**Background**
We are a toy company that makes its own parts and tools and assembles on its own benches. We sell radio-controlled aircraft to beginners and want a foldable camera quadcopter that a child can carry in a coat or school bag and fly indoors or in calm air. We expect to make 200,000 a year.

**Goals**
- Hover for 0.2 h (12 minutes) on a 3.7 V supply, drawing 18 W.
- Full lift of at least 1.25 times the flying weight at 3.7 V.
- The front camera tilts by remote control from level to straight down within 2 seconds. A second view of the floor serves position hold.
- Obstacles ahead and to both sides are sensed.
- It folds and unfolds by hand without tools, and the arms stay where they are put.

**Constraints**
- Flying mass at most 130 g.
- Folded, with rotors in place, it fits a case of 140 x 110 x 55 mm.
- It stands level on a hard floor with its arms open.
- The battery is changed by hand, cannot be inserted the wrong way up, and charges outside the aircraft from our 5 V micro USB lead, only between 0 and 45 °C.
- A blocked rotor is switched off within 0.5 s.
- It survives a fall of 1 m onto a wooden floor. A broken blade is replaced with one small cross-head screwdriver.
- Control and video use the 2.4 GHz band, with our handset and the customer's phone.
- In final assembly, every lead must be reachable from one side before the body is closed.

# The design

**What 18 W and 12 minutes allow**

I budget 110 g, so each rotor carries 0.110 × 9.81 / 4 = 0.27 N in hover. The energy is 18 W × 0.2 h = 3.6 Wh. A 3.7 V, 1,000 mAh pouch cell holds 3.7 Wh and weighs 21 g, almost a fifth of the aircraft. A larger cell raises the hover power as well, so I look for the saving in the rotors.

The ideal hover power of a 108 mm rotor is 0.27 × √(0.27 / (2 × 1.2 × 0.00916)) = 0.95 W, or 3.8 W for four. An 18 W draw then needs 21% overall, which small brushed motors can reach. The simpler choice is a 55 mm rotor straight on the motor shaft. Ideal power goes up as diameter goes down, so at the same efficiency it needs about 35 W and flies for 6 minutes. I take the large, slow rotor and accept a gear.

**Folding two pairs of arms into 140 mm**

With 108 mm rotors the arms measure 65.5 mm from hinge to rotor. Open, the front and rear rotor axes are 121 mm apart, which leaves 13 mm between tips.

If all four arms folded in one plane, two would lie end to end along each side. Each takes 5 + 65.5 + 8.2 = 78.7 mm, so the pair needs 157 mm and the case has 140. I therefore set the rear arms 22 mm lower. They fold forward first, and the front arms fold back over them. The top of a folded rear hub is 23.6 mm above the floor and the chin plate starts at 24.6, so 1.0 mm is left.

This stack makes depth precious. A 16 mm motor standing under its rotor needs about 26 mm per level with floor, gear, roof and hub. Two levels and 3.7 mm of ground clearance come to 56 mm. Laid along the arm, the 7 mm can fits a beam 10 wide and 9.4 deep, and each level is 19.9 mm from arm underside to hub top.

The front legs reach 25.7 mm down from their pods, and the tail stands on two short feet.

**Turning the corner to the rotor**

A 9-tooth pinion drives a 38-tooth crown gear, module 0.3, at 4.2 to 1. The motor gives 0.56 mN·m per ampere above 0.2 A. At 1.85 A and 90% gear efficiency the rotor gets 0.56 × 1.65 × 4.22 × 0.9 = 3.5 mN·m, and at the 3.5 A limit 7 mN·m. I estimate 2.7 mN·m in hover, to be tested.

The 1.5 mm shaft runs in two oil-filled bronze bushes, one in the pod's roof and one in its cover. A spigot on the cover lines them up. The gear's hub carries lift to the upper bush, and a shim at assembly sets 0.07 mm of float, so the teeth don't bottom. Two rows of vents and two windows cool the can.

Blades pivot 5.7 mm from the rotor axis on 2.6 mm pins. Spin straightens them, a knock swings them aside, and one screw frees both.

**Hinges that hold without a lock**

Lift acts along the hinge axis, so it doesn't fold the arm. The rotor's drag torque does, at 7 mN·m at most. A 0.2 mm steel leaf clicks into a notch at each end of travel. I estimate 30 mN·m to release it, to be tested. The leaf's ends float in moulded forks, so nothing has to be glued. The two motor wires leave through a flared eye in the arm's root and hang in a free loop inside the body.

**A camera head with its motor behind it**

A gear motor on the head's own axis would add 21 mm to one side, where the body's side is only about 25 mm from its middle. I lay it behind the head instead. The head sweeps a bay 10.4 mm deep, so the 6 mm motor sits at 14.5 mm, and an idler bridges the gap: 20, 13 and 12 teeth.

Even a 5 g head with its centre 5 mm off the axis would ask only 0.25 mN·m, and a foam washer against rattle adds about 3. The drive is rated at 10 mN·m and 60°/s. The tilt gears are acetal with a nylon idler between them, so that unlike plastics rub.

**Supply, sensing and leads**

The battery slides in at the tail. Bevels on its upper edges match the board tray that roofs the bay, so it enters one way up only. The cell's leads are soldered straight to the socket's tails, and flight current bypasses the charging board. That board reads the cell's thermistor and charges only from 0 to 45 °C.

Three infrared emitters look ahead and 58° to each side. A rubber hood keeps the middle one's reflections from the receiver behind the same lens. A second camera looks through the belly.

Every socket used in final assembly faces up or outward, and no lead hangs on the upper shell.

**Making 200,000**

At this volume moulds pay for themselves, so the shells, arms, covers and battery case are injection-moulded ABS with walls of 1.0 to 1.2 mm and about 0.5 to 0.8° of draft. Blades are polypropylene, which bends before it breaks. Rotor gears are acetal. Gate marks stay on, so mating faces have small flats or pockets for them. Shafts are headed from stainless wire, bushes pressed and sintered, springs stamped from strip, and foam pads die-cut. Motors, cell, cameras, lamps, switch, plugs and tapping screws are bought.

Assembly starts with the four arms, the camera cradle and the battery as units. The lower shell takes the video board from above and the cradle from below, then the lamp board, bezel, tray and flight board from above. Then the arms drop on their posts, the leads are plugged in, and six screws from below close the shells. Rotors and battery come last.

**Check against the brief**

- Volume: not shown. Mould cavities, cycle times and bench hours have to be worked out.
- Mass: met, 110 g by estimate against 130.
- 12 minutes at 18 W: to be tested. It uses 3.6 of 3.7 Wh, so there is no reserve for an ageing cell. The cell must gain capacity or the hover draw fall.
- Lift: estimated at 1.4 times the weight at 3.7 V, to be tested. At 3.5 V it falls to about 1.3, which leaves little for wind.
- Folded size: met, about 125 x 95 x 46 mm over the stowed blades against 140 x 110 x 55.
- Camera tilt: met, 90° in 1.5 s against 2 s. There is no slip clutch, so forcing the head by hand can strip its gears, and one must be added. The picture is not stabilised.
- Position hold and obstacle sensing: to be tested.
- Folding by hand: to be tested. The hinge's 0.1 mm of end play across a 10 mm root lets a rear hub's far edge rise 0.1 / 10 × (5 + 65.5 + 4.9) = 0.75 mm. With an upper hub 2.4 mm high it would have only 0.6 mm under the chin plate and could rub. The upper hub is therefore 2.0 mm high, which leaves 1.0 - 0.75 = 0.25 mm free but only 0.6 mm of plastic over the blade pins, where the higher hub would have 1.0 mm. Moulding tolerances and the pins' hold in a fall have yet to be worked out. Arms staying put: to be tested with the detent.
- Standing level: met, as legs and feet end at one height, but the rear pods clear the floor by only 2.2 mm and the tilting head by 1.5, which suits floors and not grass.
- Battery one way up: met, as lower edges bevelled by only 0.7 mm can't pass 2.3 mm bevels. Change by hand and charging only from 0 to 45 °C: to be tested. At 400 mA a charge takes over 2.5 hours.
- Blocked rotor: set to cut after 0.2 s at 3.5 A, to be tested. Under 3.5 × 0.47 = 1.6 V a blocked motor never draws that, so part throttle needs a lower limit. Four motors at 3.5 A plus 0.6 A for video draw 14.6 A, close to the cell's 15 A cut-off, so the controller must cap their total lower.
- 1 m fall: to be tested. Ribs carry a blow on the nose into both shells.
- Blade change: met, one cross-head screw.
- 2.4 GHz link: to be tested with the handset and phone.
- Leads reachable from one side: met, as all can be reached from above before the upper shell goes on.

Two weak spots remain. Brushed motors wear, and changing one means opening the body and refitting its plug. Their life has to be tested. The rotor drive runs acetal on acetal without a seal, so its wear needs a life test.

design.py (build123d, millimetres) builds the pieces and their assembly, and ends with product, the parts list, where each made piece names the folder of its shop programs. Part 1 of 3:

FILE: design.py
"""XT9 folding camera quadcopter. The nose points to -y; left is -x."""

from functools import cache
from math import acos, atan2, cos, degrees, hypot, pi, radians, sin, sqrt, tan

from build123d import *


# Moulding
WALL, THIN, THICK, DRAFT = 1.1, 1.0, 1.2, 0.8
LEAD, FINE_LEAD = 0.3, 0.15  # chamfers that lead a fit in
GATE_ROOM, GATE_POCKET = 0.4, (2, 0.6)  # flats, recesses and pockets that take a gate's vestige

# Screws: cross-head tapping screws of 1.4 in the body and hubs, 1.2 elsewhere
BIG_PILOT, BIG_CLEAR, BIG_HEAD = 1.1, 1.6, 3.0
SMALL_PILOT, SMALL_CLEAR, SMALL_HEAD = 0.95, 1.4, 2.5
BOSS_D, PILOT_DEPTH = 3.3, 4.6

# Axes, for the right side
FRONT_HINGE, FRONT_OPEN, FRONT_FOLD = (22.6, -27.6, 25.7), -30, 115
REAR_HINGE, REAR_OPEN, REAR_FOLD = (24.0, 30.7, 3.7), 27, -114
ARM_LENGTH = 65.5
FRONT_ROTOR_ANGLE, REAR_ROTOR_ANGLE = 58, 60
HINGES = [(FRONT_HINGE, FRONT_OPEN, FRONT_FOLD), (REAR_HINGE, REAR_OPEN, REAR_FOLD)]
TILT_AXIS, TILT_RANGE = (0, -63, 12.1), 90

# Body heights
FRONT_Z, REAR_Z = FRONT_HINGE[2], REAR_HINGE[2]
CHIN_Z, BELLY_Z, HIP_Z, TOP_Z = FRONT_Z - WALL, REAR_Z - WALL, 12, 45
SEAM_STEP = (0, 9)

# Body outlines: right halves of plans (x, y, corner radius), and the line of the back (y, z)
NOSE_LOW = [(0, -74.2), (11.5, -73.2), (20.5, -69.4), (26, -61), (27.7, -49.5), (27.7, -25.6), (15, -12.5)]
NOSE_HIGH = [(0, -60), (9.5, -59.2), (17.2, -56), (22.4, -50), (24, -41), (24, -27.5), (14, -16.5)]
WAIST = 17.3
SPINE_LOW = [(WAIST, -40), (WAIST, 10), (16.4, 51, 4)]
SPINE_MID = [(17.1, -39.7), (17, 10), (15.6, 50.6, 4)]
SPINE_HIGH = [(17, -39.4), (14.3, 10), (10.8, 49.5, 4)]
SPINE_KNEE = 29
HIP_LOW = [(13, 7), (29, 23.5, 2.5), (29.6, 36, 8), (21, 46, 10), (13, 49.5)]
HIP_HIGH = [(12.5, 7.2), (26.8, 24, 2.5), (27.2, 34.5, 8), (20, 43.5, 10), (12.5, 47)]
HIP_FLOOR = [(13, 7.5), (28.6, 23.8, 2.5), (29.2, 35.6, 8), (20.5, 44.5, 10), (13, 47)]
BELLY_LOW = [(15.6, -32, 2), (15.6, 10), (15.6, 48, 3)]
BELLY_MID = [(WAIST, -39.8, 2), (WAIST, 10), SPINE_LOW[-1]]
BELLY_HIGH = [(17.5, -40, 2), (17.5, 10), (16.6, 51.2, 4)]
BACK_LINE = [(-78, 33.8), (-69, 37.7), (-56, 41.2), (-41, 43.1), (-24, 43.8), (-6, 43.9), (6, 43.7), (16, 43)]
SHOULDER_LINE = [(-80, 47.4), (-10, 41.8)]
TAIL_LINE = [(4, 42.5), (13, 42.1), (22, 41), (31, 38.8), (39, 35), (46, 28.8), (52, 20.5)]
HIP_LINE = [(4, 24), (16, 27), (28, 28.7), (40, 28), (52, 24.2)]
CAMBER, HIP_CAMBER, DECK_STEP = 140, 45, 12
BROW_EDGE, HIP_EDGE, TAIL_EDGE = 2, 1.6, 1.4

# Upper shell
SCOOP_HALF, SCOOP_REAR, SCOOP_Z, SCOOP_RIBS, SCOOP_PITCH = 14.2, -53.4, 38.8, 13, 2.0
FLANK_BARS = [[(-10, 33), (-10, 39.5), (1, 39.5), (7, 33), (3, 33), (0, 36.4), (-3.5, 36.4), (-0.5, 33)],
              [(4, 39.5), (7.5, 39.5), (14.5, 31.5), (11, 31.5)],
              [(10.5, 39.5), (14, 39.5), (21, 31.5), (17.5, 31.5)],
              [(17, 39), (20.5, 38.5), (24, 34.5), (30, 34.5), (32, 31.5), (23.5, 31.5)]]
FLANK_RISE = 0.35
PLATE = [(7.2, 5.6, 2), (7.4, 11.2, 0.6)]
PLATE_Z = 42.3
PLATE_GATE, SURROUND_GATE = (0, 8.4), (0, 30.8)  # on their undersides
SURROUND = [(10.6, 12.8), (10.6, 30.6, 5.5), (0, 31.4, 40)]
SURROUND_WIDTH, BUTTON_GAP = 1.3, 0.2
DECK_Z, DECK_SLOPE = 40.6, 10  # the seat under button and surround
BUTTON_Y, TONGUE_X, TONGUE_FRONT, TONGUE_ROOT, STEM_GAP = 20, 6.4, 4.5, 8.2, 0.25
FOLD_STOP_Y = -15.6  # the rib behind each front arm's stop

# Bezel and lens
BEZEL_SEAM = [(0, -69.6, 70), (16, -67.6, 4.5), (22.8, -52.6, 5), (36, -52.6), (36, -90)]
LENS_FRONT = [(0, 31.6), (7.5, 31.7), (14.5, 32.3), (21, 34.2), (27, 37.6)]
LENS_SIDE = [(-69.2, 26.8), (-68.2, 29.8), (-64, 32.2), (-57.3, 35.8)]
LENS_PLAY = 0.08  # for the glue
LENS_TAB_X, LENS_TAB_HALF, LENS_TAB_END = 6, 1.5, -70.5  # carries the gate behind the bezel's sill
PORT, PORT_ANGLE, PORT_BORE, PORT_BARREL = (24.5, -63.6, 28.7), 58, 3.1, 4.4
PORT_SCOOP, PORT_SCOOP_DEPTH = [(-3.5, -3, 1), (2.8, -3, 2), (4.6, 3.2, 0.6), (-0.8, 2.6, 2), (-3.3, 0.9, 1.5)], 0.4
SHELL_SCREW, TAB_Z, CHIN_DIMPLE = (22, -46), 27.2, (23.3, -36.6)
BEZEL_RIBS = [(16.4, -68.6, -63.6, FRONT_Z), (5, -70.8, -67.8, 34.4)]  # x, front, rear and underside

# Arms
ARM_HALF, ARM_HEIGHT, ROOT_HEIGHT, REAR_ROLL = 5, 9.4, 8, 10
FRONT_STEP, REAR_STEP = (11, 17.7), (8.5, 17.5)
POST_D, POST_DRAFT, POST_PLAY, POST_HEIGHT, POST_SOCKET = 5.1, 0.55, 0.15, 8.1, 0.6
SLIT_ANGLE, SLIT_WIDTH, SLIT_HEIGHT = 105, 1.6, 4.4  # the detent's notch for the folded arm
WIRE_EYE_R, WIRE_EYE_ANGLE, WIRE_EYE = 3.5, 150, (1, 2.2)  # the motor's wires leave by the root's roof
LEAF, LEAF_SPAN, LEAF_BEND, LEAF_FLANK, LEAF_RAMP = (15.5, 4, 0.2), 13.5, 0.8, 0.4, 45
LEAF_BACK = 5.2  # from the hinge: with free ends it is bent 0.25 in a notch and 0.7 between them, 6 N and 820 MPa
VENTS, VENT_FIRST, VENT_PITCH, VENT_Y, VENT_R = 6, 12.6, 3.3, 2.05, 1.1
COVER_SCREW, COVER_END = 24.5, 9.6
WINDOWS, WINDOW_HALF = ((11.3, 15), (18.8, 22.8)), 2.6
POD_R, BAND_R, POD_ROOM_R, POD_HEIGHT, BAND_HEIGHT = 7.6, 8.2, 6.6, 8.9, 7
POD_SCREWS = [(-7.8, 3.7), (-7.8, -3.7), (0.3, 8.6), (0.3, -8.6)]
LEG_OFFSET, LEG_ANGLE, LEG_TOP, LEG_TIP, LEG_HOLLOW = 4.4, 44, (9.2, 4.2), (5.8, 2.8), 11
CAP_R, CAP_TOP = 6.8, 11.8

# Rotor drive
MOTOR_D, MOTOR_LENGTH, MOTOR_SHAFT_D = 7, 16, 0.8
MOTOR_Z, MOTOR_FACE = 4.6, 9.9
MODULE, PINION_TEETH, PINION_SHIFT, CROWN_TEETH = 0.3, 9, 0.3, 38
PINION_END, PINION_WIDTH, PINION_CAP = 4.2, 4.1, 0.7
CROWN_INNER, CROWN_OUTER, CROWN_TIP, CROWN_ROOT = 5.5, 6.25, 1.25, 1.93
CROWN_TOOTH = ((0.125, 0.32), (0.08, 0.46))  # half widths at tip and root: inner end, outer end
SHAFT_D, SHAFT_TOP_D, SHAFT_FOOT, SHAFT_TOP = 1.5, 1.4, 0.7, 13
COLLAR_D, COLLAR_Z, CROWN_SEAT = 2.4, 2.75, 3.25
BUSH_D, BUSH_BORE, BUSH_LENGTH, UPPER_BUSH_Z, BUSH_BOSS_D = 4.6, 1.55, 1.6, 7.6, 6.5
BUSH_FLATS, BUSH_GRIP, MOTOR_PAD, PAD_SQUEEZE = 4, 0.04, (3.4, 1), 0.2
# The rotor floats 0.07: lift bears on the upper bush, a push on the pod's boss, and the teeth then still have 0.06 of backlash
GEAR_HUB_D, DRIVE_D, END_FLOAT = 3.8, 4.4, (0.02, 0.05)  # under the bush and over the boss
POD_BOSS_TOP, DRIVE_SHOULDER, DRIVE_TOP, SQUARE = 10.1, 12.6, 16.4, 2.9
DRIVE_Z = POD_BOSS_TOP + END_FLOAT[1]

# Rotors
HUB_Z, HUB_LOWER, HUB_GAP, HUB_UPPER = 14.3, 1.2, 2.4, 2.0  # a folded rear hub then has 1.0 under the chin plate
HUB_END_R, HUB_MIDDLE_R, HUB_BOSS_D = 3.5, 4, 4.7
PIVOT_R, PIN_D, SPIGOT_D, EYE_D, EYE_BORE, EYE_HEIGHT = 5.7, 2.6, 1.6, 6.2, 2.8, 2.2
BLADE_Z = HUB_Z + HUB_LOWER + (HUB_GAP - EYE_HEIGHT) / 2
BLADE_LAG, BLADE_LEAD = 88, 103
BLADE_PLAN = [(4.4, 3.6, 1), (4.4, -4.6, 1.5), (11.2, -8.1, 4), (48.3, -3.7, 1.2), (48.3, 3.9, 1.2), (10.5, 6, 8)]
# Sections: radius from the pivot, leading edge (y, z), trailing edge (y, z), camber, thickness
# The blades stand as spin flings them out; at rest the pivot's play lets each tip hang 1.5 lower
BLADE_ROWS = [(-4, (7.1, 2.6), (-10.3, -3), 1.1, 1.3), (49, (4.1, 3.3), (-3.9, 1.6), 0.25, 0.85)]
BLADE_EDGE = 0.55

# Camera head: x across, y up and z along the view, from the tilt axis
HEAD = [(-12, 8.2, 2.5), (-12, -4.3, 2), (-5.2, -8.2, 2), (12, -8.2, 2.5), (12, 8.2, 2.5)]
HEAD_HALF, HEAD_DEPTH, FILM = 12, 7.3, 0.25
LENS_AT, LAMP_AT = (-3.7, -1.3), (-3.7, 5)
HEAD_PEGS = [(9.8, 6), (9.8, -6), (-9.8, 6)]
TRUNNION_D, TRUNNION_FLATS = 3.4, 2.4
MODULE_SIDE, MODULE_BASE, BARREL_D, BARREL = 8, 2.2, 6, 3.1

# Cradle and tilt gears, from the tilt axis
CHEEK_IN, CHEEK_OUT, CHEEK_R, DISC_OUT, DISC_R = 12.6, 17.8, 7, 19.2, 5.7
CRADLE_BAY, CRADLE_REAR, CRADLE_TOP, CRADLE_LOW = 10.4, 22.6, CHIN_Z - TILT_AXIS[2], 5.1
CHEEK_SCREW, CHEEK_SEAT, CRADLE_SCREW, CRADLE_SEAT = (15.2, -4.7), 2.4, (10.6, 19.7), 1.2
GEAR_X, GEAR_WIDTH, GEAR_PLAY, SECTOR_HUB_D, SECTOR_STOP = 14, 2, 0.2, 5, 1.97
TILT_MODULE, SECTOR_TEETH, IDLER_TEETH, TILT_PINION_TEETH = 0.5, 20, 13, 12
IDLER_Y = TILT_MODULE * (SECTOR_TEETH + IDLER_TEETH) / 2
TILT_MOTOR_Y = IDLER_Y + TILT_MODULE * (IDLER_TEETH + TILT_PINION_TEETH) / 2
TILT_MOTOR_D, TILT_MOTOR_LENGTH, AXLE_D, AXLE_FLAT = 6, 21, 2, 0.5
TILT_PLAY, TILT_THINNING, DRAG_WASHER = 0.1, 0.04, (7, 1)
FLEX_Y, FLEX_SLOT, TILT_LEAD, LEAD_HOLE = 6.5, 13.4, (-11, 14), (2.8, 4.2)  # the flex's 24 fingers and the leads' plugs pass

# Battery, from the middle of its lower front edge
BATTERY_AT = (0, -14, 4.1)
BATTERY_HALF, BATTERY_LENGTH, BATTERY_HEIGHT, BATTERY_SPLIT = 14, 65, 15, 7
BATTERY_KEY, BAY_PLAY = 2.3, 0.2  # the bevel of its upper edges lets it in one way up only
BATTERY_TONGUE, WELD_RIDGE = 0.8, (0.35, 0.3)
CELL, CELL_Y, CELL_Z = (25, 50, 9), 13.3, 4
BAY_FLOOR_END = 41
HEEL_Y, HEEL_Z = BAY_FLOOR_END - BATTERY_AT[1] + 0.3, BELLY_Z - BATTERY_AT[2]
LATCH_HALF, LATCH_FRONT, LATCH_ROOT, LATCH_BARB, LATCH_TIP = 5, 28.5, 36, 52, 60.6
LATCH_WALL, LATCH_HOOK, LATCH_ROOF, LATCH_LIFT, LATCH_STUD = 2.3, 0.8, 2.8, 4, (2.5, 32)
PLUG, PLUG_Z, BLADE_PITCH = (8, 4, 4), 12.4, 3.5
BULKHEAD_Y = -16.1

# Board tray, which is the roof of the battery bay
BAY_TOP, GUIDE_Y, GUIDE_HALF = BATTERY_AT[2] + BATTERY_HEIGHT + BAY_PLAY, -4, 0.85
TRAY_FRONT, TRAY_REAR, TRAY_SKIRT_Z = -17.9, 48.4, 15
TRAY_SCREWS = [(11.4, -16, BAY_TOP), (16.9, 18.6, TRAY_SKIRT_Z)]
TRAY_WINDOW, WIRE_CLIP = (7.6, -10, 26), (10.2, 39)

# Boards and lamps
FLIGHT_BOARD, FLIGHT_AT, FLIGHT_SCREWS = (28, 52, 1), (0, 6, 24.5), [(10.2, -9.4), (10.2, 21)]
VIDEO_BOARD, VIDEO_AT, VIDEO_SCREW = (28, 18, 0.8), (0, -27, 9.3), (11.6, -32.2)
LAMP_BOARD, LAMP_Y, NOSE_EMITTER, HOOD = (28, 8.5, 0.8), -65.2, (0, -0.7), (5.4, 7, 8)  # the hood's diameter, length and slant
CHARGE_BOARD, CHARGE_AT = (25, 10.6, 0.8), (0, 6.7, 7.5)
BAROMETER_AT, SWITCH_HEIGHT, SWITCH_TRAVEL = (-9.5, 8), 7, 0.25
LED_D, LED_FLANGE, HOOD_BORE = 3, 3.8, 3.7
DOWN_CAMERA, BELLY_LAMP, ANTENNA_HOLE = (5.8, -22.8), (-5.8, -22.8), (12.6, -28.4)
SOCKETS = {"battery": (0, -17.4), "front motor": (8.9, -13.5), "rear motor": (8.9, 25.5), "tilt": (-10.6, -3.6), "video": (9.8, -3.6),
           "nose lamps": (0, -8.8), "tail lamps": (0, 28.8), "antenna": (12.4, 16.6)}  # on top of the flight board
VIDEO_PADS = {"link": (11.1, -22.4), "flex": (0, -32.6), "lamp": (-11.1, -22.4)}
LAMP_PADS = {"lead": (0, 2.7), "port": (11.4, 2.7)}
PAD_PITCH, PLUG_PITCH, MOTOR_PITCH, BATTERY_PITCH, LEG_PITCH = 1.8, 1, 1.5, 4.6, 2.54
FLEX_CLAMP, FLEX_CLAMP_AT = (12, 4, 1.5), (-1, -46.5, FRONT_Z)
CELL_PADS, CHARGE_LAMP, CHARGER_X = [(-BLADE_PITCH / 2, 4.45), (BLADE_PITCH / 2, 4.45), (4.9, 10.8)], (8.4, 2.25), 8.4  # the socket's two tails, and the thermistor's pad
TAIL_LAMP, FOOT, BELLY_PITCH = (17.6, 42.5, 6.2), (12.2, 33), 3.4


# Shapes that many pieces use

def both(half):
    """A whole outline from its right half."""
    return [(-p[0], *p[1:]) for p in half[::-1] if p[0]] + list(half)


def polar(radius, angle, centre=(0, 0)):
    return centre[0] + radius * cos(radians(angle)), centre[1] + radius * sin(radians(angle))


def outline(corners, z=0.0, inset=0.0, curve=(0, 0)):
    """A closed wire at height z through corners (x, y) or (x, y, radius), moved in by inset. The corners from curve[0] to curve[1] lie on one spline."""
    points = [Vector(c[0], c[1], z) for c in corners]
    ways = [(b - a).normalized() for a, b in zip(points, points[1:] + points[:1])]
    hand = 1 if sum(a.cross(b).Z for a, b in zip(points, points[1:] + points[:1])) > 0 else -1
    edges, ends = [], []
    for k, corner in enumerate(corners):
        into, out = ways[k - 1], ways[k]
        point = points[k] + Vector(0, 0, hand).cross(into + out) * (inset / (1 + into.dot(out)))
        if len(corner) < 3:
            ends.append((point, None, point))
            continue
        radius = max(corner[2] - inset * (1 if into.cross(out).Z * hand > 0 else -1), 0.2)
        half_turn = acos(into.dot(out)) / 2
        middle = point + (out - into).normalized() * radius * (1 / cos(half_turn) - 1)
        ends.append((point - into * radius * tan(half_turn), middle, point + out * radius * tan(half_turn)))
    for k, (start, middle, end) in enumerate(ends):
        if middle is not None:
            edges.append(Edge.make_three_point_arc(start, middle, end))
        if not curve[0] <= k < curve[1]:
            edges.append(Edge.make_line(end, ends[(k + 1) % len(ends)][0]))
        elif k == curve[0]:
            through = [e[0] for e in ends[k:curve[1] + 1]]
            leads = [ways[k - 1] * (through[1] - through[0]).length, ways[curve[1]] * (through[-1] - through[-2]).length]
            edges.append(Edge.make_spline(through, leads, parameters=list(range(len(through))), scale=False))
    return Wire(edges)


def prism(corners, z0, z1, draft=0.0, inset=0.0, curve=(0, 0)):
    """The outline at z0, drawn to z1 and narrowing by draft."""
    base = outline(corners, z0, inset, curve)
    if not draft:
        return Solid.extrude(Face(base), (0, 0, z1 - z0))
    return Solid.make_loft([base, outline(corners, z1, inset + abs(z1 - z0) * tan(radians(draft)), curve)], ruled=True)


def block(x0, x1, y0, y1, z0, z1, draft=0.0, radius=0.0):
    return prism([(x, y, radius) if radius else (x, y) for x, y in ((x0, y0), (x1, y0), (x1, y1), (x0, y1))], z0, z1, draft)


def peg(at, d, z0, z1, draft=0.0):
    """A boss, or the pin of a hole: d across at z0, narrowing toward z1."""
    base, height = Plane((at[0], at[1], z0), z_dir=(0, 0, z1 - z0)), abs(z1 - z0)
    return Solid.make_cone(d / 2, d / 2 - height * tan(radians(draft)), height, base) if draft else Solid.make_cylinder(d / 2, height, base)


def pin(at, d, z0, z1, lead=LEAD, draft=0.0):
    """A peg whose tip at z1 has a lead-in."""
    plain = peg(at, d, z0, z1, draft)
    return plain.chamfer(lead, None, rim(plain, at, z1, d))


def boss(at, root, tip):
    """A screw's boss, which widens from its tip to its root."""
    return pin(at, BOSS_D + 2 * abs(root - tip) * tan(radians(0.6)), root, tip, FINE_LEAD, 0.6)


def rim(shape, at, z, reach):
    """The edges at height z within reach of at: the mouth of a hole, or the tip of a pin."""
    return [e for e in shape.edges() if all(abs(p.Z - z) < 1e-4 and hypot(p.X - at[0], p.Y - at[1]) < reach for p in (e @ 0, e @ 0.4, e @ 1))]


def along(section, y0, y1):
    """A cross section (x, z) drawn along y."""
    return Plane.XZ * prism(section, -y0, -y1)


def across(profile, x0, x1, draft=0.0):
    """A side profile (y, z) drawn along x."""
    return Plane.YZ * prism(profile, x0, x1, draft)


def axle(y, z, d, x0, x1):
    return Plane.YZ * peg((y, z), d, x0, x1)


def fan(centre, radius, start, end):
    """The outline of a sector that reaches past radius."""
    return [centre[:2], *(polar(1.3 * radius, start + (end - start) * k / 4, centre) for k in range(5))]


def pair(*shapes):
    """The shapes, and their mirror images on the left."""
    return [*shapes, *(shape.mirror(Plane.YZ) for shape in shapes)]


def gear_outline(teeth, module, shift=0.0, thinning=0.05, addendum=1.0):
    """Involute teeth of 20 degrees, the first one on +x."""
    pitch = teeth * module / 2
    base, tip, root = pitch * cos(radians(20)), pitch + (addendum + shift) * module, pitch - (1.25 - shift) * module
    involute = lambda r: tan(acos(base / r)) - acos(base / r) if r > base else 0
    half = lambda r: degrees((module * (pi / 2 + 2 * shift * tan(radians(20))) - thinning) / (2 * pitch) + involute(pitch) - involute(r))
    edges = []
    for k in range(teeth):
        at = lambda r, side, tooth=k: Vector(*polar(r, 360 * tooth / teeth + side * half(r)))
        middle = (2 * base + tip) / 3
        edges += [Edge.make_line(at(root, -1), at(base, -1)), Edge.make_three_point_arc(at(base, -1), at(middle, -1), at(tip, -1)),
                  Edge.make_line(at(tip, -1), at(tip, 1)), Edge.make_three_point_arc(at(tip, 1), at(middle, 1), at(base, 1)),
                  Edge.make_line(at(base, 1), at(root, 1)), Edge.make_line(at(root, 1), at(root, -1, k + 1))]
    return Face(Wire(edges))


# The skin of the body. With an inset, each gives the room inside it.

@cache
def under(line, camber, inset=0.0, half=34):
    """All that lies under a cambered roof which follows line (y, z)."""
    sections, drop = [], camber - sqrt(camber ** 2 - half ** 2)
    for k, (y, z) in enumerate(line):
        before, after = line[max(k - 1, 0)], line[min(k + 1, len(line) - 1)]
        slope = atan2(after[1] - before[1], after[0] - before[0])
        y, z = y + inset * sin(slope), z - inset * cos(slope)
        corners = [(half, y, z - drop), (half, y, z - 60), (-half, y, z - 60), (-half, y, z - drop)]
        sections.append(Wire([Edge.make_three_point_arc(corners[3], (0, y, z), corners[0]), *(Edge.make_line(a, b) for a, b in zip(corners, corners[1:]))]))
    return Solid.make_loft(sections, ruled=len(line) == 2)


def roof_edges(shape):
    return max(shape.faces(), key=lambda face: face.area * face.normal_at().Z).edges()


def back(inset=0.0):
    return under(tuple(BACK_LINE), CAMBER, inset)


def tail(inset=0.0):
    return under(tuple(TAIL_LINE), CAMBER, inset, 32)


@cache
def nose(inset=0.0):
    """Nose and shoulders: upright at the chin, rolling over into the brow."""
    sections, low, high = [], both(NOSE_LOW), both(NOSE_HIGH)
    for k in range(8):
        z = CHIN_Z - 1 + (TOP_Z - CHIN_Z + 1) * k / 7
        roll, lean = (k / 7) ** 3.6, 2.4 * (k / 7) ** 2.6
        corners = [(a[0] + (b[0] - a[0]) * roll, a[1] + (b[1] - a[1]) * roll + inset * (hypot(1, lean) - 1) * max(1 - abs(a[0]) / NOSE_LOW[4][0], 0) ** 0.5) for a, b in zip(low, high)]
        sections.append(outline(corners, z, inset + (z - CHIN_Z) * tan(radians(DRAFT)), (2, 10)))
    return Solid.make_loft(sections)


@cache
def spine(inset=0.0):
    return Solid.make_loft([outline(both(plan), z, inset) for plan, z in ((SPINE_LOW, HIP_Z - 1), (SPINE_MID, SPINE_KNEE), (SPINE_HIGH, TOP_Z + 1))], ruled=True)


@cache
def hips(inset=0.0):
    sides = Solid.make_loft([outline(both(HIP_LOW), HIP_Z - 0.5, inset), outline(both(HIP_HIGH), SPINE_KNEE + 1, inset)], ruled=True)
    with BuildPart() as body:
        add(sides & under(tuple(HIP_LINE), HIP_CAMBER, inset * 1.2))
        if not inset:
            fillet([e for e in roof_edges(body.part) if abs((e @ 0.5).X) > HIP_LOW[0][0]], HIP_EDGE)
    return body.part


def scoop(inset=0.0):
    """The dip in the brow, with a cambered floor."""
    plan = [(SCOOP_HALF - 0.4, -75), (SCOOP_HALF - 0.4, SCOOP_REAR - 0.5, 2)]
    return prism(both(plan), SCOOP_Z - 3, TOP_Z + 2, -6, -inset) - under(((-80, SCOOP_Z), (-40, SCOOP_Z)), CAMBER, inset, 20)


@cache
def upper_body(inset=0.0):
    ahead = block(-40, 40, -90, DECK_STEP - inset, -30, 60)
    with BuildPart() as deck:
        add((spine(inset) - ahead) & tail(inset))
        if not inset:
            fillet([e for e in roof_edges(deck.part) if (e @ 0.5).Y > DECK_STEP + 1], TAIL_EDGE)
    with BuildPart() as body:
        add([nose(inset), spine(inset)])
        add(back(inset) & ahead, mode=Mode.INTERSECT)
        if not inset:
            fillet([e for e in roof_edges(body.part) if (e @ 0.5).Y < FRONT_HINGE[1]], BROW_EDGE)
        add(block(-35, 35, -45, -11, FRONT_Z + 10, TOP_Z + 0.5) - under(tuple(SHOULDER_LINE), CAMBER, inset, 36) - spine(inset - 0.03), mode=Mode.SUBTRACT)
        add([deck.part, hips(inset)])
        add(scoop(inset), mode=Mode.SUBTRACT)
    return body.part


@cache
def lower_body(inset=0.0):
    """Belly, and the wings under the rear hinges."""
    with BuildPart() as body:
        add(Solid.make_loft([outline(both(plan), z, inset) for plan, z in ((BELLY_LOW, BELLY_Z), (BELLY_MID, HIP_Z), (BELLY_HIGH, FRONT_Z + 2))], ruled=True))
        add(Solid.make_loft([outline(both(HIP_FLOOR), BELLY_Z, inset), outline(both(HIP_LOW), HIP_Z + 0.5, inset)], ruled=True))
        if inset:
            split(bisect_by=Plane.XY.offset(BELLY_Z + inset))
    return body.part


def below_seam():
    """All below the seam between the shells, which steps down ahead of the hips."""
    return across([(-110, FRONT_Z), (SEAM_STEP[0], FRONT_Z), (SEAM_STEP[1], HIP_Z), (90, HIP_Z), (90, -30), (-110, -30)], -70, 70)


def bezel_zone():
    return prism(both(BEZEL_SEAM), CHIN_Z - 4, TOP_Z + 3, DRAFT, -0.3)


def hinge_pocket(hinge, opened, fold, height, draft):
    """What an arm's root sweeps; its two sides are the arm's stops."""
    way = 1 if fold > 0 else -1
    first, last = polar(ARM_HALF + 0.02, opened - 90 * way, hinge), polar(ARM_HALF + 0.02, opened + fold + 90 * way, hinge)
    plan = [first, polar(16, opened, first), polar(24, opened + fold / 2, hinge), polar(19, opened + fold, last), last, hinge[:2]]
    return prism(plan, hinge[2], hinge[2] + height, draft) + peg(hinge, 2 * ARM_HALF + 0.5, hinge[2], hinge[2] + height, draft)


def front_pockets():
    return pair(hinge_pocket(FRONT_HINGE, FRONT_OPEN, FRONT_FOLD, POST_HEIGHT + 0.03, DRAFT))


def rear_pockets():
    return pair(hinge_pocket(REAR_HINGE, REAR_OPEN, REAR_FOLD, HIP_Z, -DRAFT))


def leaf_place(hinge, opened, fold):
    """On the hinge, with x toward the nose of its detent spring."""
    return Pos(hinge) * Rot(0, 0, opened + fold + SLIT_ANGLE * fold / abs(fold))


def leaf_posts(z0, z1):
    """Two forks in which a detent spring's ends are free to turn and slide."""
    end, near, far = LEAF[0] / 2 + 0.15, LEAF_BACK - 1.6, LEAF_BACK + 1.4
    fork = [(LEAF_BACK, LEAF_SPAN / 2), (far, LEAF_SPAN / 2), (far, end + THICK), (near, end + THICK), (near, end - 0.9), (LEAF_BACK - 0.9, end - 0.9), (LEAF_BACK - 0.45, end), (LEAF_BACK, end)]
    return [prism([(x, way * y) for x, y in fork], z0, z1, 0.55) for way in (-1, 1)]


def bay_section(out, foot):
    """The battery's section with its bevelled upper edges, from foot up, grown by out."""
    side, top = BATTERY_HALF + out, BATTERY_AT[2] + BATTERY_HEIGHT + out
    bevel = BATTERY_KEY + out * (2 - sqrt(2))
    return both([(side - bevel, top), (side, top - bevel), (side, foot)])


def upper_mouth():
    """The upper half of the battery's opening in the tail."""
    return block(-BATTERY_HALF - 0.3, BATTERY_HALF + 0.3, BAY_FLOOR_END, 58, HIP_Z - 1, BAY_TOP + 1, DRAFT) & along(bay_section(BAY_PLAY + 0.12, 0), 30, 60)


def lower_mouth():
    return block(-BATTERY_HALF - 0.2, BATTERY_HALF + 0.2, BAY_FLOOR_END, 58, BELLY_Z - 1, HIP_Z + 1, -DRAFT)


def under_deck(depth=0.0):
    """All under the sloping seat of button and surround."""
    return across([(0, deck_z(0) - depth), (40, deck_z(40) - depth), (40, 10), (0, 10)], -30, 30)


def deck_z(y):
    return DECK_Z - (y - SURROUND[0][1]) * tan(radians(DECK_SLOPE))


def deck_plan(inset=0.0):
    """The outline of the surround, or with an inset of what lies inside it."""
    (x, front), *rest = SURROUND
    return prism([(x, front - inset * 0.9), *rest, (-rest[0][0], *rest[0][1:]), (-x, front - inset * 0.9)], DECK_Z - 8, TOP_Z + 1, 0, inset)


def button_gate_way():
    """The notch in which the gate on the button's side rises and sinks"""
    return block(0, SURROUND[0][0] - SURROUND_WIDTH + GATE_ROOM, BUTTON_Y - 1.2, BUTTON_Y + 1.2, DECK_Z - 4, deck_z(BUTTON_Y) + WALL)


def deck_recesses():
    """The seats of the surround and of the top plate, each with a pocket under its gate."""
    d, depth = GATE_POCKET
    return [deck_plan() - under_deck(), (deck_plan() & peg(SURROUND_GATE, d, 30, TOP_Z)) - under_deck(depth),
            prism(both(PLATE), PLATE_Z, TOP_Z + 1), peg(PLATE_GATE, d, PLATE_Z - depth, TOP_Z)]


# Body

def make_upper_shell():
    with BuildPart() as shell:
        add(upper_body())
        add([spine(-FLANK_RISE) & across(bar, -25, 25) for bar in FLANK_BARS])
        add(pair(block(WAIST - 2, 19.4, 27, 37, 22, 25.6, 12, 0.8)))
        rib = across([(-2.4, -0.9), (-1.3, 2.1, 1.6), (0.6, 2.6), (0.6, -0.9)], -0.5, 0.5)
        with Locations(*((x := (k - SCOOP_RIBS // 2) * SCOOP_PITCH, SCOOP_REAR, SCOOP_Z - x ** 2 / (2 * CAMBER)) for k in range(SCOOP_RIBS))):
            add(rib)
        add(upper_body(WALL), mode=Mode.SUBTRACT)
        add([below_seam(), bezel_zone(), upper_mouth(), *front_pockets()], mode=Mode.SUBTRACT)
        # Bosses and ribs hang from the roof
        bosses = [*((hinge, hinge[2] + POST_HEIGHT - POST_SOCKET) for hinge, _, _ in HINGES), (SHELL_SCREW, TAB_Z + WALL)]
        hanging = [boss(at, TOP_Z, z) for at, z in bosses]
        for hinge, opened, fold in HINGES:
            # Ribs hold the root down, on the side where its wires never come; two pins close the detent spring's forks
            hanging += [Pos(hinge) * Rot(0, 0, turn) * block(0, 6.5, -WALL / 2, WALL / 2, POST_HEIGHT, TOP_Z, -0.6) for turn in (-55, 40)]
            hanging += [leaf_place(hinge, opened, fold) * peg((LEAF_BACK, way * (LEAF_SPAN / 2 + 0.7)), 2, LEAF[1] + 0.1, TOP_Z, -0.6) for way in (-1, 1)]
        # A rib behind the stop of each folded front arm
        hanging.append(block(FLIGHT_BOARD[0] / 2 + 0.4, 17.6, FOLD_STOP_Y - 0.7, FOLD_STOP_Y + 0.7, FRONT_Z + 0.2, TOP_Z, -0.55))
        pad = block(-11.8, 11.8, TONGUE_FRONT - 0.6, SURROUND[2][1] + 1.2, 30, TOP_Z, -DRAFT, 2) - under_deck(THIN)
        add(pad.fuse(*pair(*hanging)) & (upper_body(WALL / 2) + block(-24, 24, 20, 42, REAR_Z, HIP_Z + 0.5) + pair(peg(REAR_HINGE, 14, REAR_Z + 1, HIP_Z - 0.1))))
        add(pair(pin((TONGUE_X, TONGUE_FRONT + 1.8), 1.3, deck_z(TONGUE_FRONT) - 0.6, deck_z(TONGUE_FRONT) - 2.6)))
        add(pair(*(peg(at, BIG_PILOT + 0.05, z, z + PILOT_DEPTH, 0.55) for at, z in bosses)), mode=Mode.SUBTRACT)
        add([*deck_recesses(), deck_plan(SURROUND_WIDTH), button_gate_way()], mode=Mode.SUBTRACT)
    return shell.part


SHELL_SEATS = [*((x, y, z + POST_HEIGHT - POST_SOCKET - THICK) for (x, y, z), _, _ in HINGES), (*SHELL_SCREW, TAB_Z - WALL)]


def screw_wells(wider=0.0):
    """The sunk holes of the shell's screws, up to the seats of their heads."""
    return pair(*(peg(seat, BIG_HEAD + 0.1 + wider, mouth - 1, seat[2] + wider / 2, 0.6) for seat, mouth in zip(SHELL_SEATS, (CHIN_Z, BELLY_Z, CHIN_Z))))


def lead_hole(y, z0, z1):
    """The way of the tilt motor's lead and its plug; y is that of the tilt axis."""
    (x, dy), (wide, long) = TILT_LEAD, LEAD_HOLE
    return block(x - wide / 2, x + wide / 2, y + dy - long / 2, y + dy + long / 2, z0, z1, radius=0.6)


def make_lower_shell():
    battery_y, battery_z = BATTERY_AT[1:]
    cradle_screw = (CRADLE_SCREW[0], TILT_AXIS[1] + CRADLE_SCREW[1])
    with BuildPart() as shell:
        add(lower_body() & below_seam())
        # The chin plate, which the bezel's skirt hides at the front
        add(prism(both(NOSE_LOW), CHIN_Z, FRONT_Z, curve=(2, 10)) - bezel_zone())
        chin = prism(both(NOSE_LOW), CHIN_Z, FRONT_Z, 0, WALL + 0.15, (2, 10))
        add(chin - block(-20, 20, -80, chin.bounding_box().min.Y + GATE_ROOM, CHIN_Z - 1, FRONT_Z + 1))
        add([lower_body(WALL), lower_mouth(), *rear_pockets()], mode=Mode.SUBTRACT)
        # Hinge posts with a socket for the upper shell's boss, the forks of the detent springs, and a buttress behind each front arm's open stop
        for hinge, opened, fold in HINGES:
            top = hinge[2] + POST_HEIGHT
            post = pin(hinge, POST_D, hinge[2] - 0.5, top, LEAD, POST_DRAFT) - peg(hinge, BOSS_D + 0.1, top - POST_SOCKET, top)
            add(pair(post, *(leaf_place(hinge, opened, fold) * fork for fork in leaf_posts(-0.5, LEAF[1]))))
        add(pair(Pos(FRONT_HINGE) * Rot(0, 0, FRONT_OPEN) * block(3.4, 6.8, -ARM_HALF - 2.4, -ARM_HALF - 0.02, -0.5, 2.8)))
        add(pair(peg(SHELL_SCREW, 5.2, CHIN_Z + 0.5, TAB_Z), block(25.3, 26.3, -42.5, -38.5, CHIN_Z + 0.5, FRONT_Z + 1.5)))
        # Battery bay: rails and the latch's catch with ramps at the mouth, side guides, the bulkhead, and the tray's bosses
        ramp = lambda front, top: [(front, REAR_Z - 0.5), (BAY_FLOOR_END - 0.1, REAR_Z - 0.5), (BAY_FLOOR_END - 0.1, REAR_Z), (BAY_FLOOR_END - 1.6, top), (front, top)]
        catch = battery_y + LATCH_BARB + 0.2
        add([*pair(across(ramp(battery_y - 1, battery_z), 8.5, 9.5)), across(ramp(catch, battery_z - 0.05), -LATCH_HALF - 2, LATCH_HALF + 2)])
        add(pair(block(BATTERY_HALF + BAY_PLAY, BATTERY_HALF + BAY_PLAY + THICK, 10, BAY_FLOOR_END + 2, REAR_Z - 0.5, REAR_Z + 2.8),
                 *(boss(at, REAR_Z - 0.5, at[2]) for at in TRAY_SCREWS)))
        # A pair of bevelled ribs centres the battery's nose within 0.1 before its socket meets the plug, and locates the tray
        guide = [(BATTERY_HALF, GUIDE_Y - GUIDE_HALF), (19, GUIDE_Y - GUIDE_HALF), (19, GUIDE_Y + GUIDE_HALF), (BATTERY_HALF + 0.6, GUIDE_Y + GUIDE_HALF), (BATTERY_HALF, GUIDE_Y + 0.15)]
        inside = [block(-18, 18, BULKHEAD_Y, BULKHEAD_Y + 1.2, BELLY_Z, PLUG_Z + PLUG[2], 0.55),
                  *pair(block(7.4, 8.6, VIDEO_AT[1] + VIDEO_BOARD[1] / 2 + 0.3, battery_y + 0.08, BELLY_Z, battery_z + 9, 0.55),
                        block(12.4, 13.6, VIDEO_AT[1] + VIDEO_BOARD[1] / 2 - 1.2, BULKHEAD_Y + 0.5, BELLY_Z, VIDEO_AT[2], 0.55),
                        block(14.3, 19, FRONT_HINGE[1] + 5.2, FRONT_HINGE[1] + 8.5, BELLY_Z, FRONT_Z - 0.05, 0.55),
                        prism(guide, BELLY_Z, FRONT_Z - 0.3, 0.55),
                        peg(VIDEO_SCREW, BOSS_D, BELLY_Z, VIDEO_AT[2], 0.6))]
        add([shape & lower_body(WALL / 2) for shape in inside])
        add(pair(block(14.75, 15.9, GUIDE_Y - THICK / 2, GUIDE_Y + THICK / 2, FRONT_Z - 1, FRONT_Z + 1.5), peg(TAIL_LAMP, 5.1, REAR_Z - 0.5, TAIL_LAMP[2])))
        add(block(-PLUG[0] / 2 + 0.8, PLUG[0] / 2 - 0.8, BULKHEAD_Y - 1, BULKHEAD_Y + 2, PLUG_Z + 0.8, PLUG_Z + 6), mode=Mode.SUBTRACT)
        # Stops behind the bezel's feet; slotted posts for the lamp board; bosses and pegs for the cradle
        foot_x, _, foot_y, _ = BEZEL_RIBS[0]
        add(pair(block(foot_x - 1, foot_x + 1, foot_y + 0.1, foot_y + 0.1 + THICK, CHIN_Z + 0.5, FRONT_Z + 1.5, 5)))
        lamp_x = LAMP_BOARD[0] / 2
        add(pair(block(lamp_x - 1.2, lamp_x + 1.2, LAMP_Y - 1.9, LAMP_Y + 1.1, CHIN_Z + 0.5, FRONT_Z + 3) - block(0, lamp_x + 0.1, LAMP_Y - LAMP_BOARD[2] - 0.1, LAMP_Y + 0.1, FRONT_Z, FRONT_Z + 5)))
        add(pair(peg(cradle_screw, BOSS_D, CHIN_Z + 0.5, TILT_AXIS[2], 0.6), pin((8, TILT_AXIS[1] + 3), 1.8, CHIN_Z + 0.5, CHIN_Z - THIN)))
        # Belly: feet, a frame with ribs, and the rim round the down camera and its lamp
        add(pair(peg(FOOT, 3.8, BELLY_Z + 0.5, 0, 12), block(13.6, 14.6, -31.2, 28, BELLY_Z + 0.5, BELLY_Z - 0.7),
                 *(block(x - 0.5, x + 0.5, front, 28, BELLY_Z + 0.5, BELLY_Z - 0.6) for x, front in ((2, -18), (6, -18), (10, -20.4)))))
        add([block(-14.2, 14.2, -31.7, -30.7, BELLY_Z + 0.5, BELLY_Z - 0.7),
             *(block(k * BELLY_PITCH - 0.45, k * BELLY_PITCH + 0.45, -31, -25.4 if abs(k) == 3 else -27.6, BELLY_Z + 0.5, BELLY_Z - 0.6) for k in range(-3, 4))])
        with BuildSketch(Plane.XY.offset(BELLY_Z - 0.8)):
            with Locations((0, DOWN_CAMERA[1])):
                SlotCenterToCenter(2 * DOWN_CAMERA[0], 10.6)
                SlotCenterToCenter(2 * DOWN_CAMERA[0], 8.6, mode=Mode.SUBTRACT)
        extrude(amount=1.2)
        add(peg(DOWN_CAMERA, 6.6, BELLY_Z + 0.5, BELLY_Z - 0.6))
        # The floor swells by 0.4 under the latch's pocket, to keep its wall
        add(block(-LATCH_HALF - 2.3, LATCH_HALF + 2.3, catch - 5, catch + 1.8, BELLY_Z + 0.1, BELLY_Z - 0.4, 60, 1.5))
        # Holes
        through = [(DOWN_CAMERA, 3.2), (BELLY_LAMP, 4.9), (ANTENNA_HOLE, 1.2)]
        add([peg(at, d, 0, REAR_Z + 1) for at, d in through], mode=Mode.SUBTRACT)
        add([block(x - 1.2, x + 1.2, -30.6, -29.4, 0, REAR_Z + 1) for x in ((k - 2.5) * BELLY_PITCH for k in range(6))], mode=Mode.SUBTRACT)
        add(block(-LATCH_HALF - 0.5, LATCH_HALF + 0.5, catch - 3.2, catch, battery_z - LATCH_HOOK - 0.1, REAR_Z + 1), mode=Mode.SUBTRACT)
        add(block(-FLEX_SLOT / 2, FLEX_SLOT / 2, TILT_AXIS[1] + FLEX_Y - 1.5, TILT_AXIS[1] + FLEX_Y + 4, CHIN_Z - 1, FRONT_Z + 1, radius=1), mode=Mode.SUBTRACT)
        add([*screw_wells(), lead_hole(TILT_AXIS[1], CHIN_Z - 1, FRONT_Z + 1), *pair(peg(CHIN_DIMPLE, 2.8, CHIN_Z - 0.1, CHIN_Z + 0.3, 30))], mode=Mode.SUBTRACT)
        add(pair(*(peg(at, BIG_PILOT, at[2], at[2] - PILOT_DEPTH) for at in TRAY_SCREWS)), mode=Mode.SUBTRACT)
        add(pair(*(peg(at, BIG_CLEAR, 5, 40) for at in (FRONT_HINGE, REAR_HINGE, SHELL_SCREW)), peg(TAIL_LAMP, LED_D + 0.1, 0, 8),
                 peg(cradle_screw, BIG_PILOT, TILT_AXIS[2], TILT_AXIS[2] + PILOT_DEPTH), peg(VIDEO_SCREW, SMALL_PILOT, VIDEO_AT[2], VIDEO_AT[2] - 3.9)), mode=Mode.SUBTRACT)
    return shell.part


def make_board_tray():
    """It guides the battery from mouth to plug, keeps the leads out of its way and carries the flight board"""
    side, top, (half, front, rear) = BATTERY_HALF + BAY_PLAY + THIN, BAY_TOP + THIN, TRAY_WINDOW
    ear_x, ear_y, ear_z = TRAY_SCREWS[1]
    with BuildPart() as tray:
        add(along(bay_section(BAY_PLAY + THIN, TRAY_SKIRT_Z), TRAY_FRONT, TRAY_REAR))
        add(pair(block(side - 0.5, ear_x + 1.9, ear_y - 2, ear_y + 2, ear_z, ear_z + THIN, radius=0.4)))
        add(along(bay_section(BAY_PLAY, 0), BATTERY_AT[1], TRAY_REAR), mode=Mode.SUBTRACT)
        add(block(-20, 20, TRAY_FRONT, BATTERY_AT[1], 0, BAY_TOP), mode=Mode.SUBTRACT)
        # Its rear end is cut back at the corners and bevelled, to lead the battery in
        add(pair(prism([(side + 1, TRAY_REAR - 6), (side + 1, TRAY_REAR + 1), (side - 3.5, TRAY_REAR + 1)], 0, top + 1)), mode=Mode.SUBTRACT)
        add(across([(TRAY_REAR - 2, BAY_TOP), (TRAY_REAR, BAY_TOP + 0.5), (TRAY_REAR, 0), (TRAY_REAR - 2, 0)], -20, 20), mode=Mode.SUBTRACT)
        add([block(-half, half, front, rear, 0, top, radius=2), *pair(block(BATTERY_HALF - 0.1, 20, GUIDE_Y - GUIDE_HALF + 0.05, GUIDE_Y + GUIDE_HALF - 0.05, 0, top))], mode=Mode.SUBTRACT)
        # A finger keeps the battery plug in its notch; pegs hold the rear motors' wires
        add(block(-3, 3, BULKHEAD_Y, BULKHEAD_Y + THICK, top - 0.5, PLUG_Z + PLUG[2] + 0.03, DRAFT))
        add(pair(*(boss(at, top - 0.5, FLIGHT_AT[2]) for at in FLIGHT_SCREWS), *(pin((WIRE_CLIP[0], WIRE_CLIP[1] + dy), 1.6, top - 0.5, top + 3) for dy in (-1.6, 1.6))))
        add(pair(*(peg(at, BIG_PILOT, FLIGHT_AT[2], FLIGHT_AT[2] - PILOT_DEPTH) for at in FLIGHT_SCREWS), *(peg(at, BIG_CLEAR, at[2], at[2] + THIN) for at in TRAY_SCREWS)), mode=Mode.SUBTRACT)
    return tray.part


def behind_lens(play=0.0):
    """All behind and below the lens's lower edge."""
    (y, z), *rest = LENS_SIDE
    return across([(-110, z - 0.4 + play), (y, z + play), *rest, (rest[-1][0], 70), (0, 70), (0, 0), (-110, 0)], -60, 60)


@cache
def lens_window(play=0.0):
    """What the lens takes of the bezel, out to the front."""
    front = [(-21.4, 25), (-22.4, 30.5), (-27.5, 33.5), *both(LENS_FRONT), (27.5, 33.5), (22.4, 30.5), (21.4, 25)]
    return Plane.XZ * prism(front, 50, 100, -0.6, 0.2 + play, (3, 11)) - behind_lens(play)


def port_frame(side):
    """Its z points out of the infrared port, and its y up."""
    s, c = side * sin(radians(PORT_ANGLE)), cos(radians(PORT_ANGLE))
    return Plane((side * PORT[0], *PORT[1:]), x_dir=(c, s, 0), z_dir=(s, -c, 0))


def port_scoop():
    """What the scoops round the infrared ports take of the nose, out to both sides."""
    profile = [(PORT[1] + u * sin(radians(PORT_ANGLE)), PORT[2] + v, r) for u, v, r in PORT_SCOOP]
    return pair(across(profile, PORT[0] - 5, 60, -0.6) - nose(PORT_SCOOP_DEPTH))


def bezel_ribs(wider=0.0):
    return pair(*(block(x - THICK / 2 - wider, x + THICK / 2 + wider, front, rear + wider, z - 3 * wider, TOP_Z, -0.55) for x, front, rear, z in BEZEL_RIBS))


@cache
def bezel_blank():
    """The bezel before its window and ports."""
    x, y = SHELL_SCREW
    with BuildPart() as bezel:
        add(upper_body() - upper_body(WALL))
        for post in [*pair(peg((25.2, -53.6), 2.6, TAB_Z, TOP_Z, -0.6)), *bezel_ribs()]:
            add(post & upper_body(WALL / 2))
        add(bezel_zone(), mode=Mode.INTERSECT)
        split(bisect_by=Plane.XY.offset(CHIN_Z))
        # The ribs run on under the upper shell's brow and the outer two stand on the chin plate, so that a blow goes straight into the shells
        for rib in bezel_ribs():
            add(rib & Pos(0, 0, -0.05) * upper_body(WALL))
        # Eyes that the front screws clamp between the shells, each with a gusset
        eye = prism([(24.3, -54), (26, -54), (26, y + 2.6, 1), (x - 2.6, y + 2.6, 1.5), (x - 2.6, y - 2.6, 1.5), (24.3, y - 5)], TAB_Z, TAB_Z + WALL)
        gusset = block(24.6, 25.8, -53.6, y + 2, TAB_Z + 0.5, TAB_Z + 7, DRAFT) & across([(-55, TAB_Z), (y + 1.5, TAB_Z), (y + 1.5, TAB_Z + 1.5), (-52, TAB_Z + 6), (-55, TAB_Z + 6)], 20, 30)
        add(pair(eye - peg(SHELL_SCREW, BIG_CLEAR + 0.1, CHIN_Z, TOP_Z), gusset))
        for side, dip in zip((1, -1), port_scoop()):
            add(dip - port_frame(side) * peg((0, 0), PORT_BARREL + 1.4, -1, 1, 35), mode=Mode.SUBTRACT)
    return bezel.part


def make_bezel():
    with BuildPart() as bezel:
        add(bezel_blank())
        add([lens_window(), *(port_frame(side) * peg((0, 0), PORT_BORE, -2.5, 3) for side in (-1, 1))], mode=Mode.SUBTRACT)
    return bezel.part


def make_lens():
    with BuildPart() as lens:
        add(nose(-0.1) & lens_window(LENS_PLAY))
        tab = block(LENS_TAB_X - LENS_TAB_HALF, LENS_TAB_X + LENS_TAB_HALF, -80, LENS_TAB_END, CHIN_Z, LENS_SIDE[0][1] + THICK)
        add(nose(WALL) - tab, mode=Mode.SUBTRACT)
    return lens.part

def make_top_plate():
    with BuildPart() as plate:
        add(prism(both(PLATE), PLATE_Z, TOP_Z, 0, 0.05))
        add(back(-0.1), mode=Mode.INTERSECT)
    return plate.part


def make_surround():
    with BuildPart() as surround:
        add(deck_plan(0.05) & tail(-0.15))
        add([deck_plan(SURROUND_WIDTH), block(-9.3, 9.3, 10, 14, 30, 50), under_deck(), button_gate_way()], mode=Mode.SUBTRACT)
    return surround.part


def make_button():
    front = SURROUND[0][1] + 0.4
    with BuildPart() as button:
        add(deck_plan(SURROUND_WIDTH + BUTTON_GAP) & tail(-0.05))
        add([under_deck(), block(-12, 12, 10, front, 30, 50)], mode=Mode.SUBTRACT)
        # Two springy tongues, pegged and glued under the shell, and the stem on the switch
        for tongue in pair(block(TONGUE_X - 1.7, TONGUE_X + 1.7, TONGUE_FRONT, front + 1.4, 30, 50)):
            add((tongue & under_deck(THIN)) - under_deck(2 * THIN))
        for riser in pair(block(TONGUE_X - 1.7, TONGUE_X + 1.7, front, front + 1.4, 30, 50)):
            add((riser & under_deck(-0.5)) - under_deck(2 * THIN))
        add(peg((0, BUTTON_Y), 2.2, deck_z(BUTTON_Y) + 0.5, FLIGHT_AT[2] + FLIGHT_BOARD[2] + SWITCH_HEIGHT + STEM_GAP, DRAFT))
        add(pair(peg((TONGUE_X, TONGUE_FRONT + 1.8), 1.4, 30, 50)), mode=Mode.SUBTRACT)
    return button.part


# Arms: the hinge at the origin, the pod on +x, the underside at z = 0. As drawn they fold toward +y.

POD = (ARM_LENGTH, 0)
MOTOR_X = ARM_LENGTH - MOTOR_FACE
SADDLES = [MOTOR_X - 0.8, ARM_LENGTH - VENT_FIRST - 3.5 * VENT_PITCH]  # at both ends of the can
ROOT_BORE = round(POST_D - 2 * ROOT_HEIGHT * tan(radians(POST_DRAFT)) + POST_PLAY, 2)
POD_SCREWS_AT = [(ARM_LENGTH + x, y) for x, y in POD_SCREWS]


@cache
def beam(rear, inset=0.0):
    """An arm without its pod, stepped down at the root. The rear arms' roof leans back."""
    near, far = REAR_STEP if rear else FRONT_STEP
    lean, roof = 8 * tan(radians(REAR_ROLL * rear)), inset * THICK / THIN
    step = [(-10, -10), (near - (far - near) / 2, -10), (far + (far - near) / 2, 10), (-10, 10)]
    with BuildPart() as body:
        with BuildSketch(Plane.XY.offset(-bool(inset))):
            Circle(ARM_HALF - inset)
            Rectangle(MOTOR_X + 0.13 if inset else ARM_LENGTH, 2 * (ARM_HALF - inset), align=(Align.MIN, Align.CENTER))
        extrude(amount=12, taper=DRAFT)
        add(across([(-8, ARM_HEIGHT - roof - lean), (8, ARM_HEIGHT - roof + lean), (8, 15), (-8, 15)], -10, 80), mode=Mode.SUBTRACT)
        if not inset:
            fillet(roof_edges(body.part), 0.5)
        add(prism(step, ROOT_HEIGHT - roof, ROOT_HEIGHT + 4, -30, -roof * 0.7), mode=Mode.SUBTRACT)
    return body.part


def root_slits(rear):
    """The notches for the detent spring's nose, flared to let it in from below."""
    half = SLIT_WIDTH / 2
    slit = block(ARM_HALF - 2, ARM_HALF + 1.2, -half, half, -1, SLIT_HEIGHT, DRAFT) + block(ARM_HALF - 2.4, ARM_HALF + 1.6, -half - 0.5, half + 0.5, -0.2, 0.6, 35)
    return [Rot(0, 0, SLIT_ANGLE + turn) * slit for turn in (0, abs(REAR_FOLD if rear else FRONT_FOLD))]


def wire_eye(wider=0.0):
    """The slot in the root's roof, with a flared mouth. It holds the wires off the post, 4 above the detent spring; their plug's housing is fitted after threading."""
    near, far, half = WIRE_EYE_R - WIRE_EYE[0] / 2 - wider, WIRE_EYE_R + WIRE_EYE[0] / 2 + wider, WIRE_EYE[1] / 2 + wider
    slot = block(near, far, -half, half, ROOT_HEIGHT - 1.6, ROOT_HEIGHT + 1, radius=0.45) + block(near, far, -half, half, ROOT_HEIGHT - 0.3, ROOT_HEIGHT + 0.1, -35, 0.45)
    return Rot(0, 0, WIRE_EYE_ANGLE) * slot


def motor_seat():
    """The cover's saddles nip the can; where the nip comes out short, the rubber pad behind the motor keeps it from turning."""
    return axle(0, MOTOR_Z, MOTOR_D - 0.04, MOTOR_X - MOTOR_LENGTH, MOTOR_X)


def bush_body(tighter, z0, z1):
    """The bush, or its seat: two flats keep it from turning, and the gear's hub keeps it in."""
    half = (BUSH_FLATS - tighter) / 2
    return peg((0, 0), BUSH_D - tighter, z0, z1) & block(-3, 3, -half, half, z0, z1)


def pod_rim():
    """All below the rim that the pod cover closes."""
    return block(ARM_LENGTH - COVER_END, ARM_LENGTH + 30, -30, 30, -5, THIN)


def arm(rear, mirrored):
    with BuildPart() as body:
        add(beam(rear))
        # Pod, with the band and the notch that take a guard, and four screw ears
        with BuildSketch(Plane.XZ):
            Polygon((ARM_LENGTH, 0), (ARM_LENGTH + POD_R + 0.1, 0), (ARM_LENGTH + POD_R, POD_HEIGHT - 0.6), (ARM_LENGTH + POD_R - 0.6, POD_HEIGHT), (ARM_LENGTH, POD_HEIGHT), align=None)
        add(block(ARM_LENGTH - POD_R + 0.4, ARM_LENGTH + 1, -6, 6, POD_HEIGHT - 0.2, 15, -50), mode=Mode.SUBTRACT)
        revolve(axis=Axis((*POD, 0), (0, 0, 1)))
        band = peg(POD, 2 * BAND_R, 0, BAND_HEIGHT, DRAFT) & prism(fan(POD, 12, -100, 100), -1, 9, DRAFT)
        add(band - block(ARM_LENGTH, ARM_LENGTH + 12, -2.4, 2.4, 3, 9, -DRAFT))
        add([peg(at, BOSS_D, 0, 5, DRAFT) for at in POD_SCREWS_AT])
        add([peg(POD, 11.3, POD_HEIGHT - 1, POD_HEIGHT + 0.5), peg(POD, BUSH_BOSS_D, POD_HEIGHT, POD_BOSS_TOP)])
        add([beam(rear, THIN), peg(POD, 2 * POD_ROOM_R + 0.2, 0, POD_HEIGHT - THIN, DRAFT), pod_rim()], mode=Mode.SUBTRACT)
        add(block(MOTOR_X - 1, ARM_LENGTH - 4, -2.15, 2.15, 0, MOTOR_Z + 2.2, DRAFT), mode=Mode.SUBTRACT)
        add(block(MOTOR_X - 1, ARM_LENGTH - COVER_END + 0.1, THIN - ARM_HALF, ARM_HALF - THIN, -1, 2), mode=Mode.SUBTRACT)
        # Motor saddles, its end stop, and the bosses of cover screw and upper bush
        ribs = [block(x - THICK / 2, x + THICK / 2, -5, 5, MOTOR_Z, 11, -0.55) - motor_seat() for x in SADDLES]
        stop, web = MOTOR_X - MOTOR_LENGTH - MOTOR_PAD[1] * (1 - PAD_SQUEEZE), ARM_LENGTH - VENT_FIRST - VENT_PITCH * (VENTS - 1) - VENT_R
        ribs += [block(web - THICK, web, -5, 5, MOTOR_Z - 1.1, 11, -0.55), block(web - 0.5, stop, -0.85, 0.85, MOTOR_Z - 1.1, 11, -0.55), peg((COVER_SCREW, 0), 3.1, 2.3, 11, -0.6)]
        for rib in ribs:
            add(rib & beam(rear, THIN / 2))
        add(peg(POD, BUSH_BOSS_D, UPPER_BUSH_Z, POD_HEIGHT))
        add([Pos(*POD) * bush_body(BUSH_GRIP, 5, UPPER_BUSH_Z + BUSH_LENGTH), peg(POD, SHAFT_D + 1.1, 5, 12), peg((0, 0), ROOT_BORE, 5, 12), *root_slits(rear)], mode=Mode.SUBTRACT)
        chamfer(rim(body.part, POD, UPPER_BUSH_Z, BUSH_D / 2 + 0.1), LEAD)
        add(wire_eye(), mode=Mode.SUBTRACT)
        add([peg((COVER_SCREW, 0), SMALL_PILOT, 2.3, 6.1), *(peg(at, SMALL_PILOT, THIN, 4.5) for at in POD_SCREWS_AT)], mode=Mode.SUBTRACT)
        with BuildSketch(Plane.XY.offset(MOTOR_Z + 2)):
            with Locations((ARM_LENGTH - VENT_FIRST - VENT_PITCH * (VENTS - 1) / 2, 0)), GridLocations(VENT_PITCH, 2 * VENT_Y, VENTS, 2):
                RegularPolygon(VENT_R, 6, rotation=30)
        extrude(amount=5, mode=Mode.SUBTRACT)
        if mirrored:
            mirror(about=Plane.XZ, mode=Mode.REPLACE)
    return body.part


def make_front_right_arm():
    return arm(rear=False, mirrored=False)


def make_front_left_arm():
    return arm(rear=False, mirrored=True)


def make_rear_left_arm():
    return arm(rear=True, mirrored=False)


def make_rear_right_arm():
    return arm(rear=True, mirrored=True)


def arm_cover(mirrored):
    half, end = ARM_HALF - THIN - 0.1, ARM_LENGTH - COVER_END
    with BuildPart() as cover:
        with BuildSketch():
            Circle(half)
            Rectangle(end, 2 * half, align=(Align.MIN, Align.CENTER))
            Circle((POST_D + POST_PLAY) / 2, mode=Mode.SUBTRACT)
            for near, far in WINDOWS:
                with Locations((ARM_LENGTH - (near + far) / 2, 0)):
                    Rectangle(far - near, 2 * WINDOW_HALF, mode=Mode.SUBTRACT)
        extrude(amount=THIN)
        chamfer(rim(cover.part, (0, 0), 0, POST_D / 2 + 0.2), LEAD)
        # The slanting step behind the root is a groove
        near, far = FRONT_STEP
        add(Pos((near + far) / 2, 0) * Rot(0, 0, -degrees(atan2(far - near, 2 * ARM_HALF))) * along([(-0.7, -0.1), (0.3, -0.1), (0.2, 0.3)], -8, 8), mode=Mode.SUBTRACT)
        # Rails beside the windows, saddles, a tongue over the pod cover and the screw's well
        add([block(COVER_SCREW - 4, MOTOR_X, way * WINDOW_HALF, way * (half - 0.1), THIN, 2.2) for way in (-1, 1)])
        add([block(x - THICK / 2, x + THICK / 2, 0.1 - half, half - 0.1, THIN, 2.4) - motor_seat() for x in SADDLES])
        add([block(MOTOR_X, end, 0.1 - half, half - 0.1, THIN, 1.95), block(MOTOR_X, end + 1.3, -1.9, 1.9, THIN, THIN + THICK), block(COVER_SCREW - 2.3, COVER_SCREW + 2.3, 0.1 - half, half - 0.1, THIN, 2.3)])
        add([peg((COVER_SCREW, 0), SMALL_HEAD, 0, 1.3), peg((COVER_SCREW, 0), SMALL_CLEAR, 0, 3)], mode=Mode.SUBTRACT)
        if mirrored:
            mirror(about=Plane.XZ, mode=Mode.REPLACE)
    return cover.part


def make_arm_cover():
    return arm_cover(mirrored=False)


def make_mirrored_arm_cover():
    return arm_cover(mirrored=True)


def make_detent_spring():
    """A strip with a V nose, which rises along +z."""
    length, width, thickness = LEAF
    radius, ramp = LEAF_BEND + thickness / 2, radians(LEAF_RAMP)
    rise = 2 * radius * (1 - cos(ramp)) + LEAF_FLANK * sin(ramp)
    foot, apex = 2 * radius * (sin(ramp) - tan(ramp / 2)) + LEAF_FLANK * cos(ramp) + radius * tan(ramp / 2), rise + radius * (1 / cos(ramp) - 1)
    with BuildPart() as spring:
        with BuildSketch(Plane.XZ):
            with BuildLine():
                FilletPolyline(*((x, z + thickness / 2) for x, z in ((-length / 2, 0), (-foot, 0), (0, apex), (foot, 0), (length / 2, 0))), radius=radius)
            trace(line_width=thickness)
        extrude(amount=width / 2, both=True)
    return spring.part
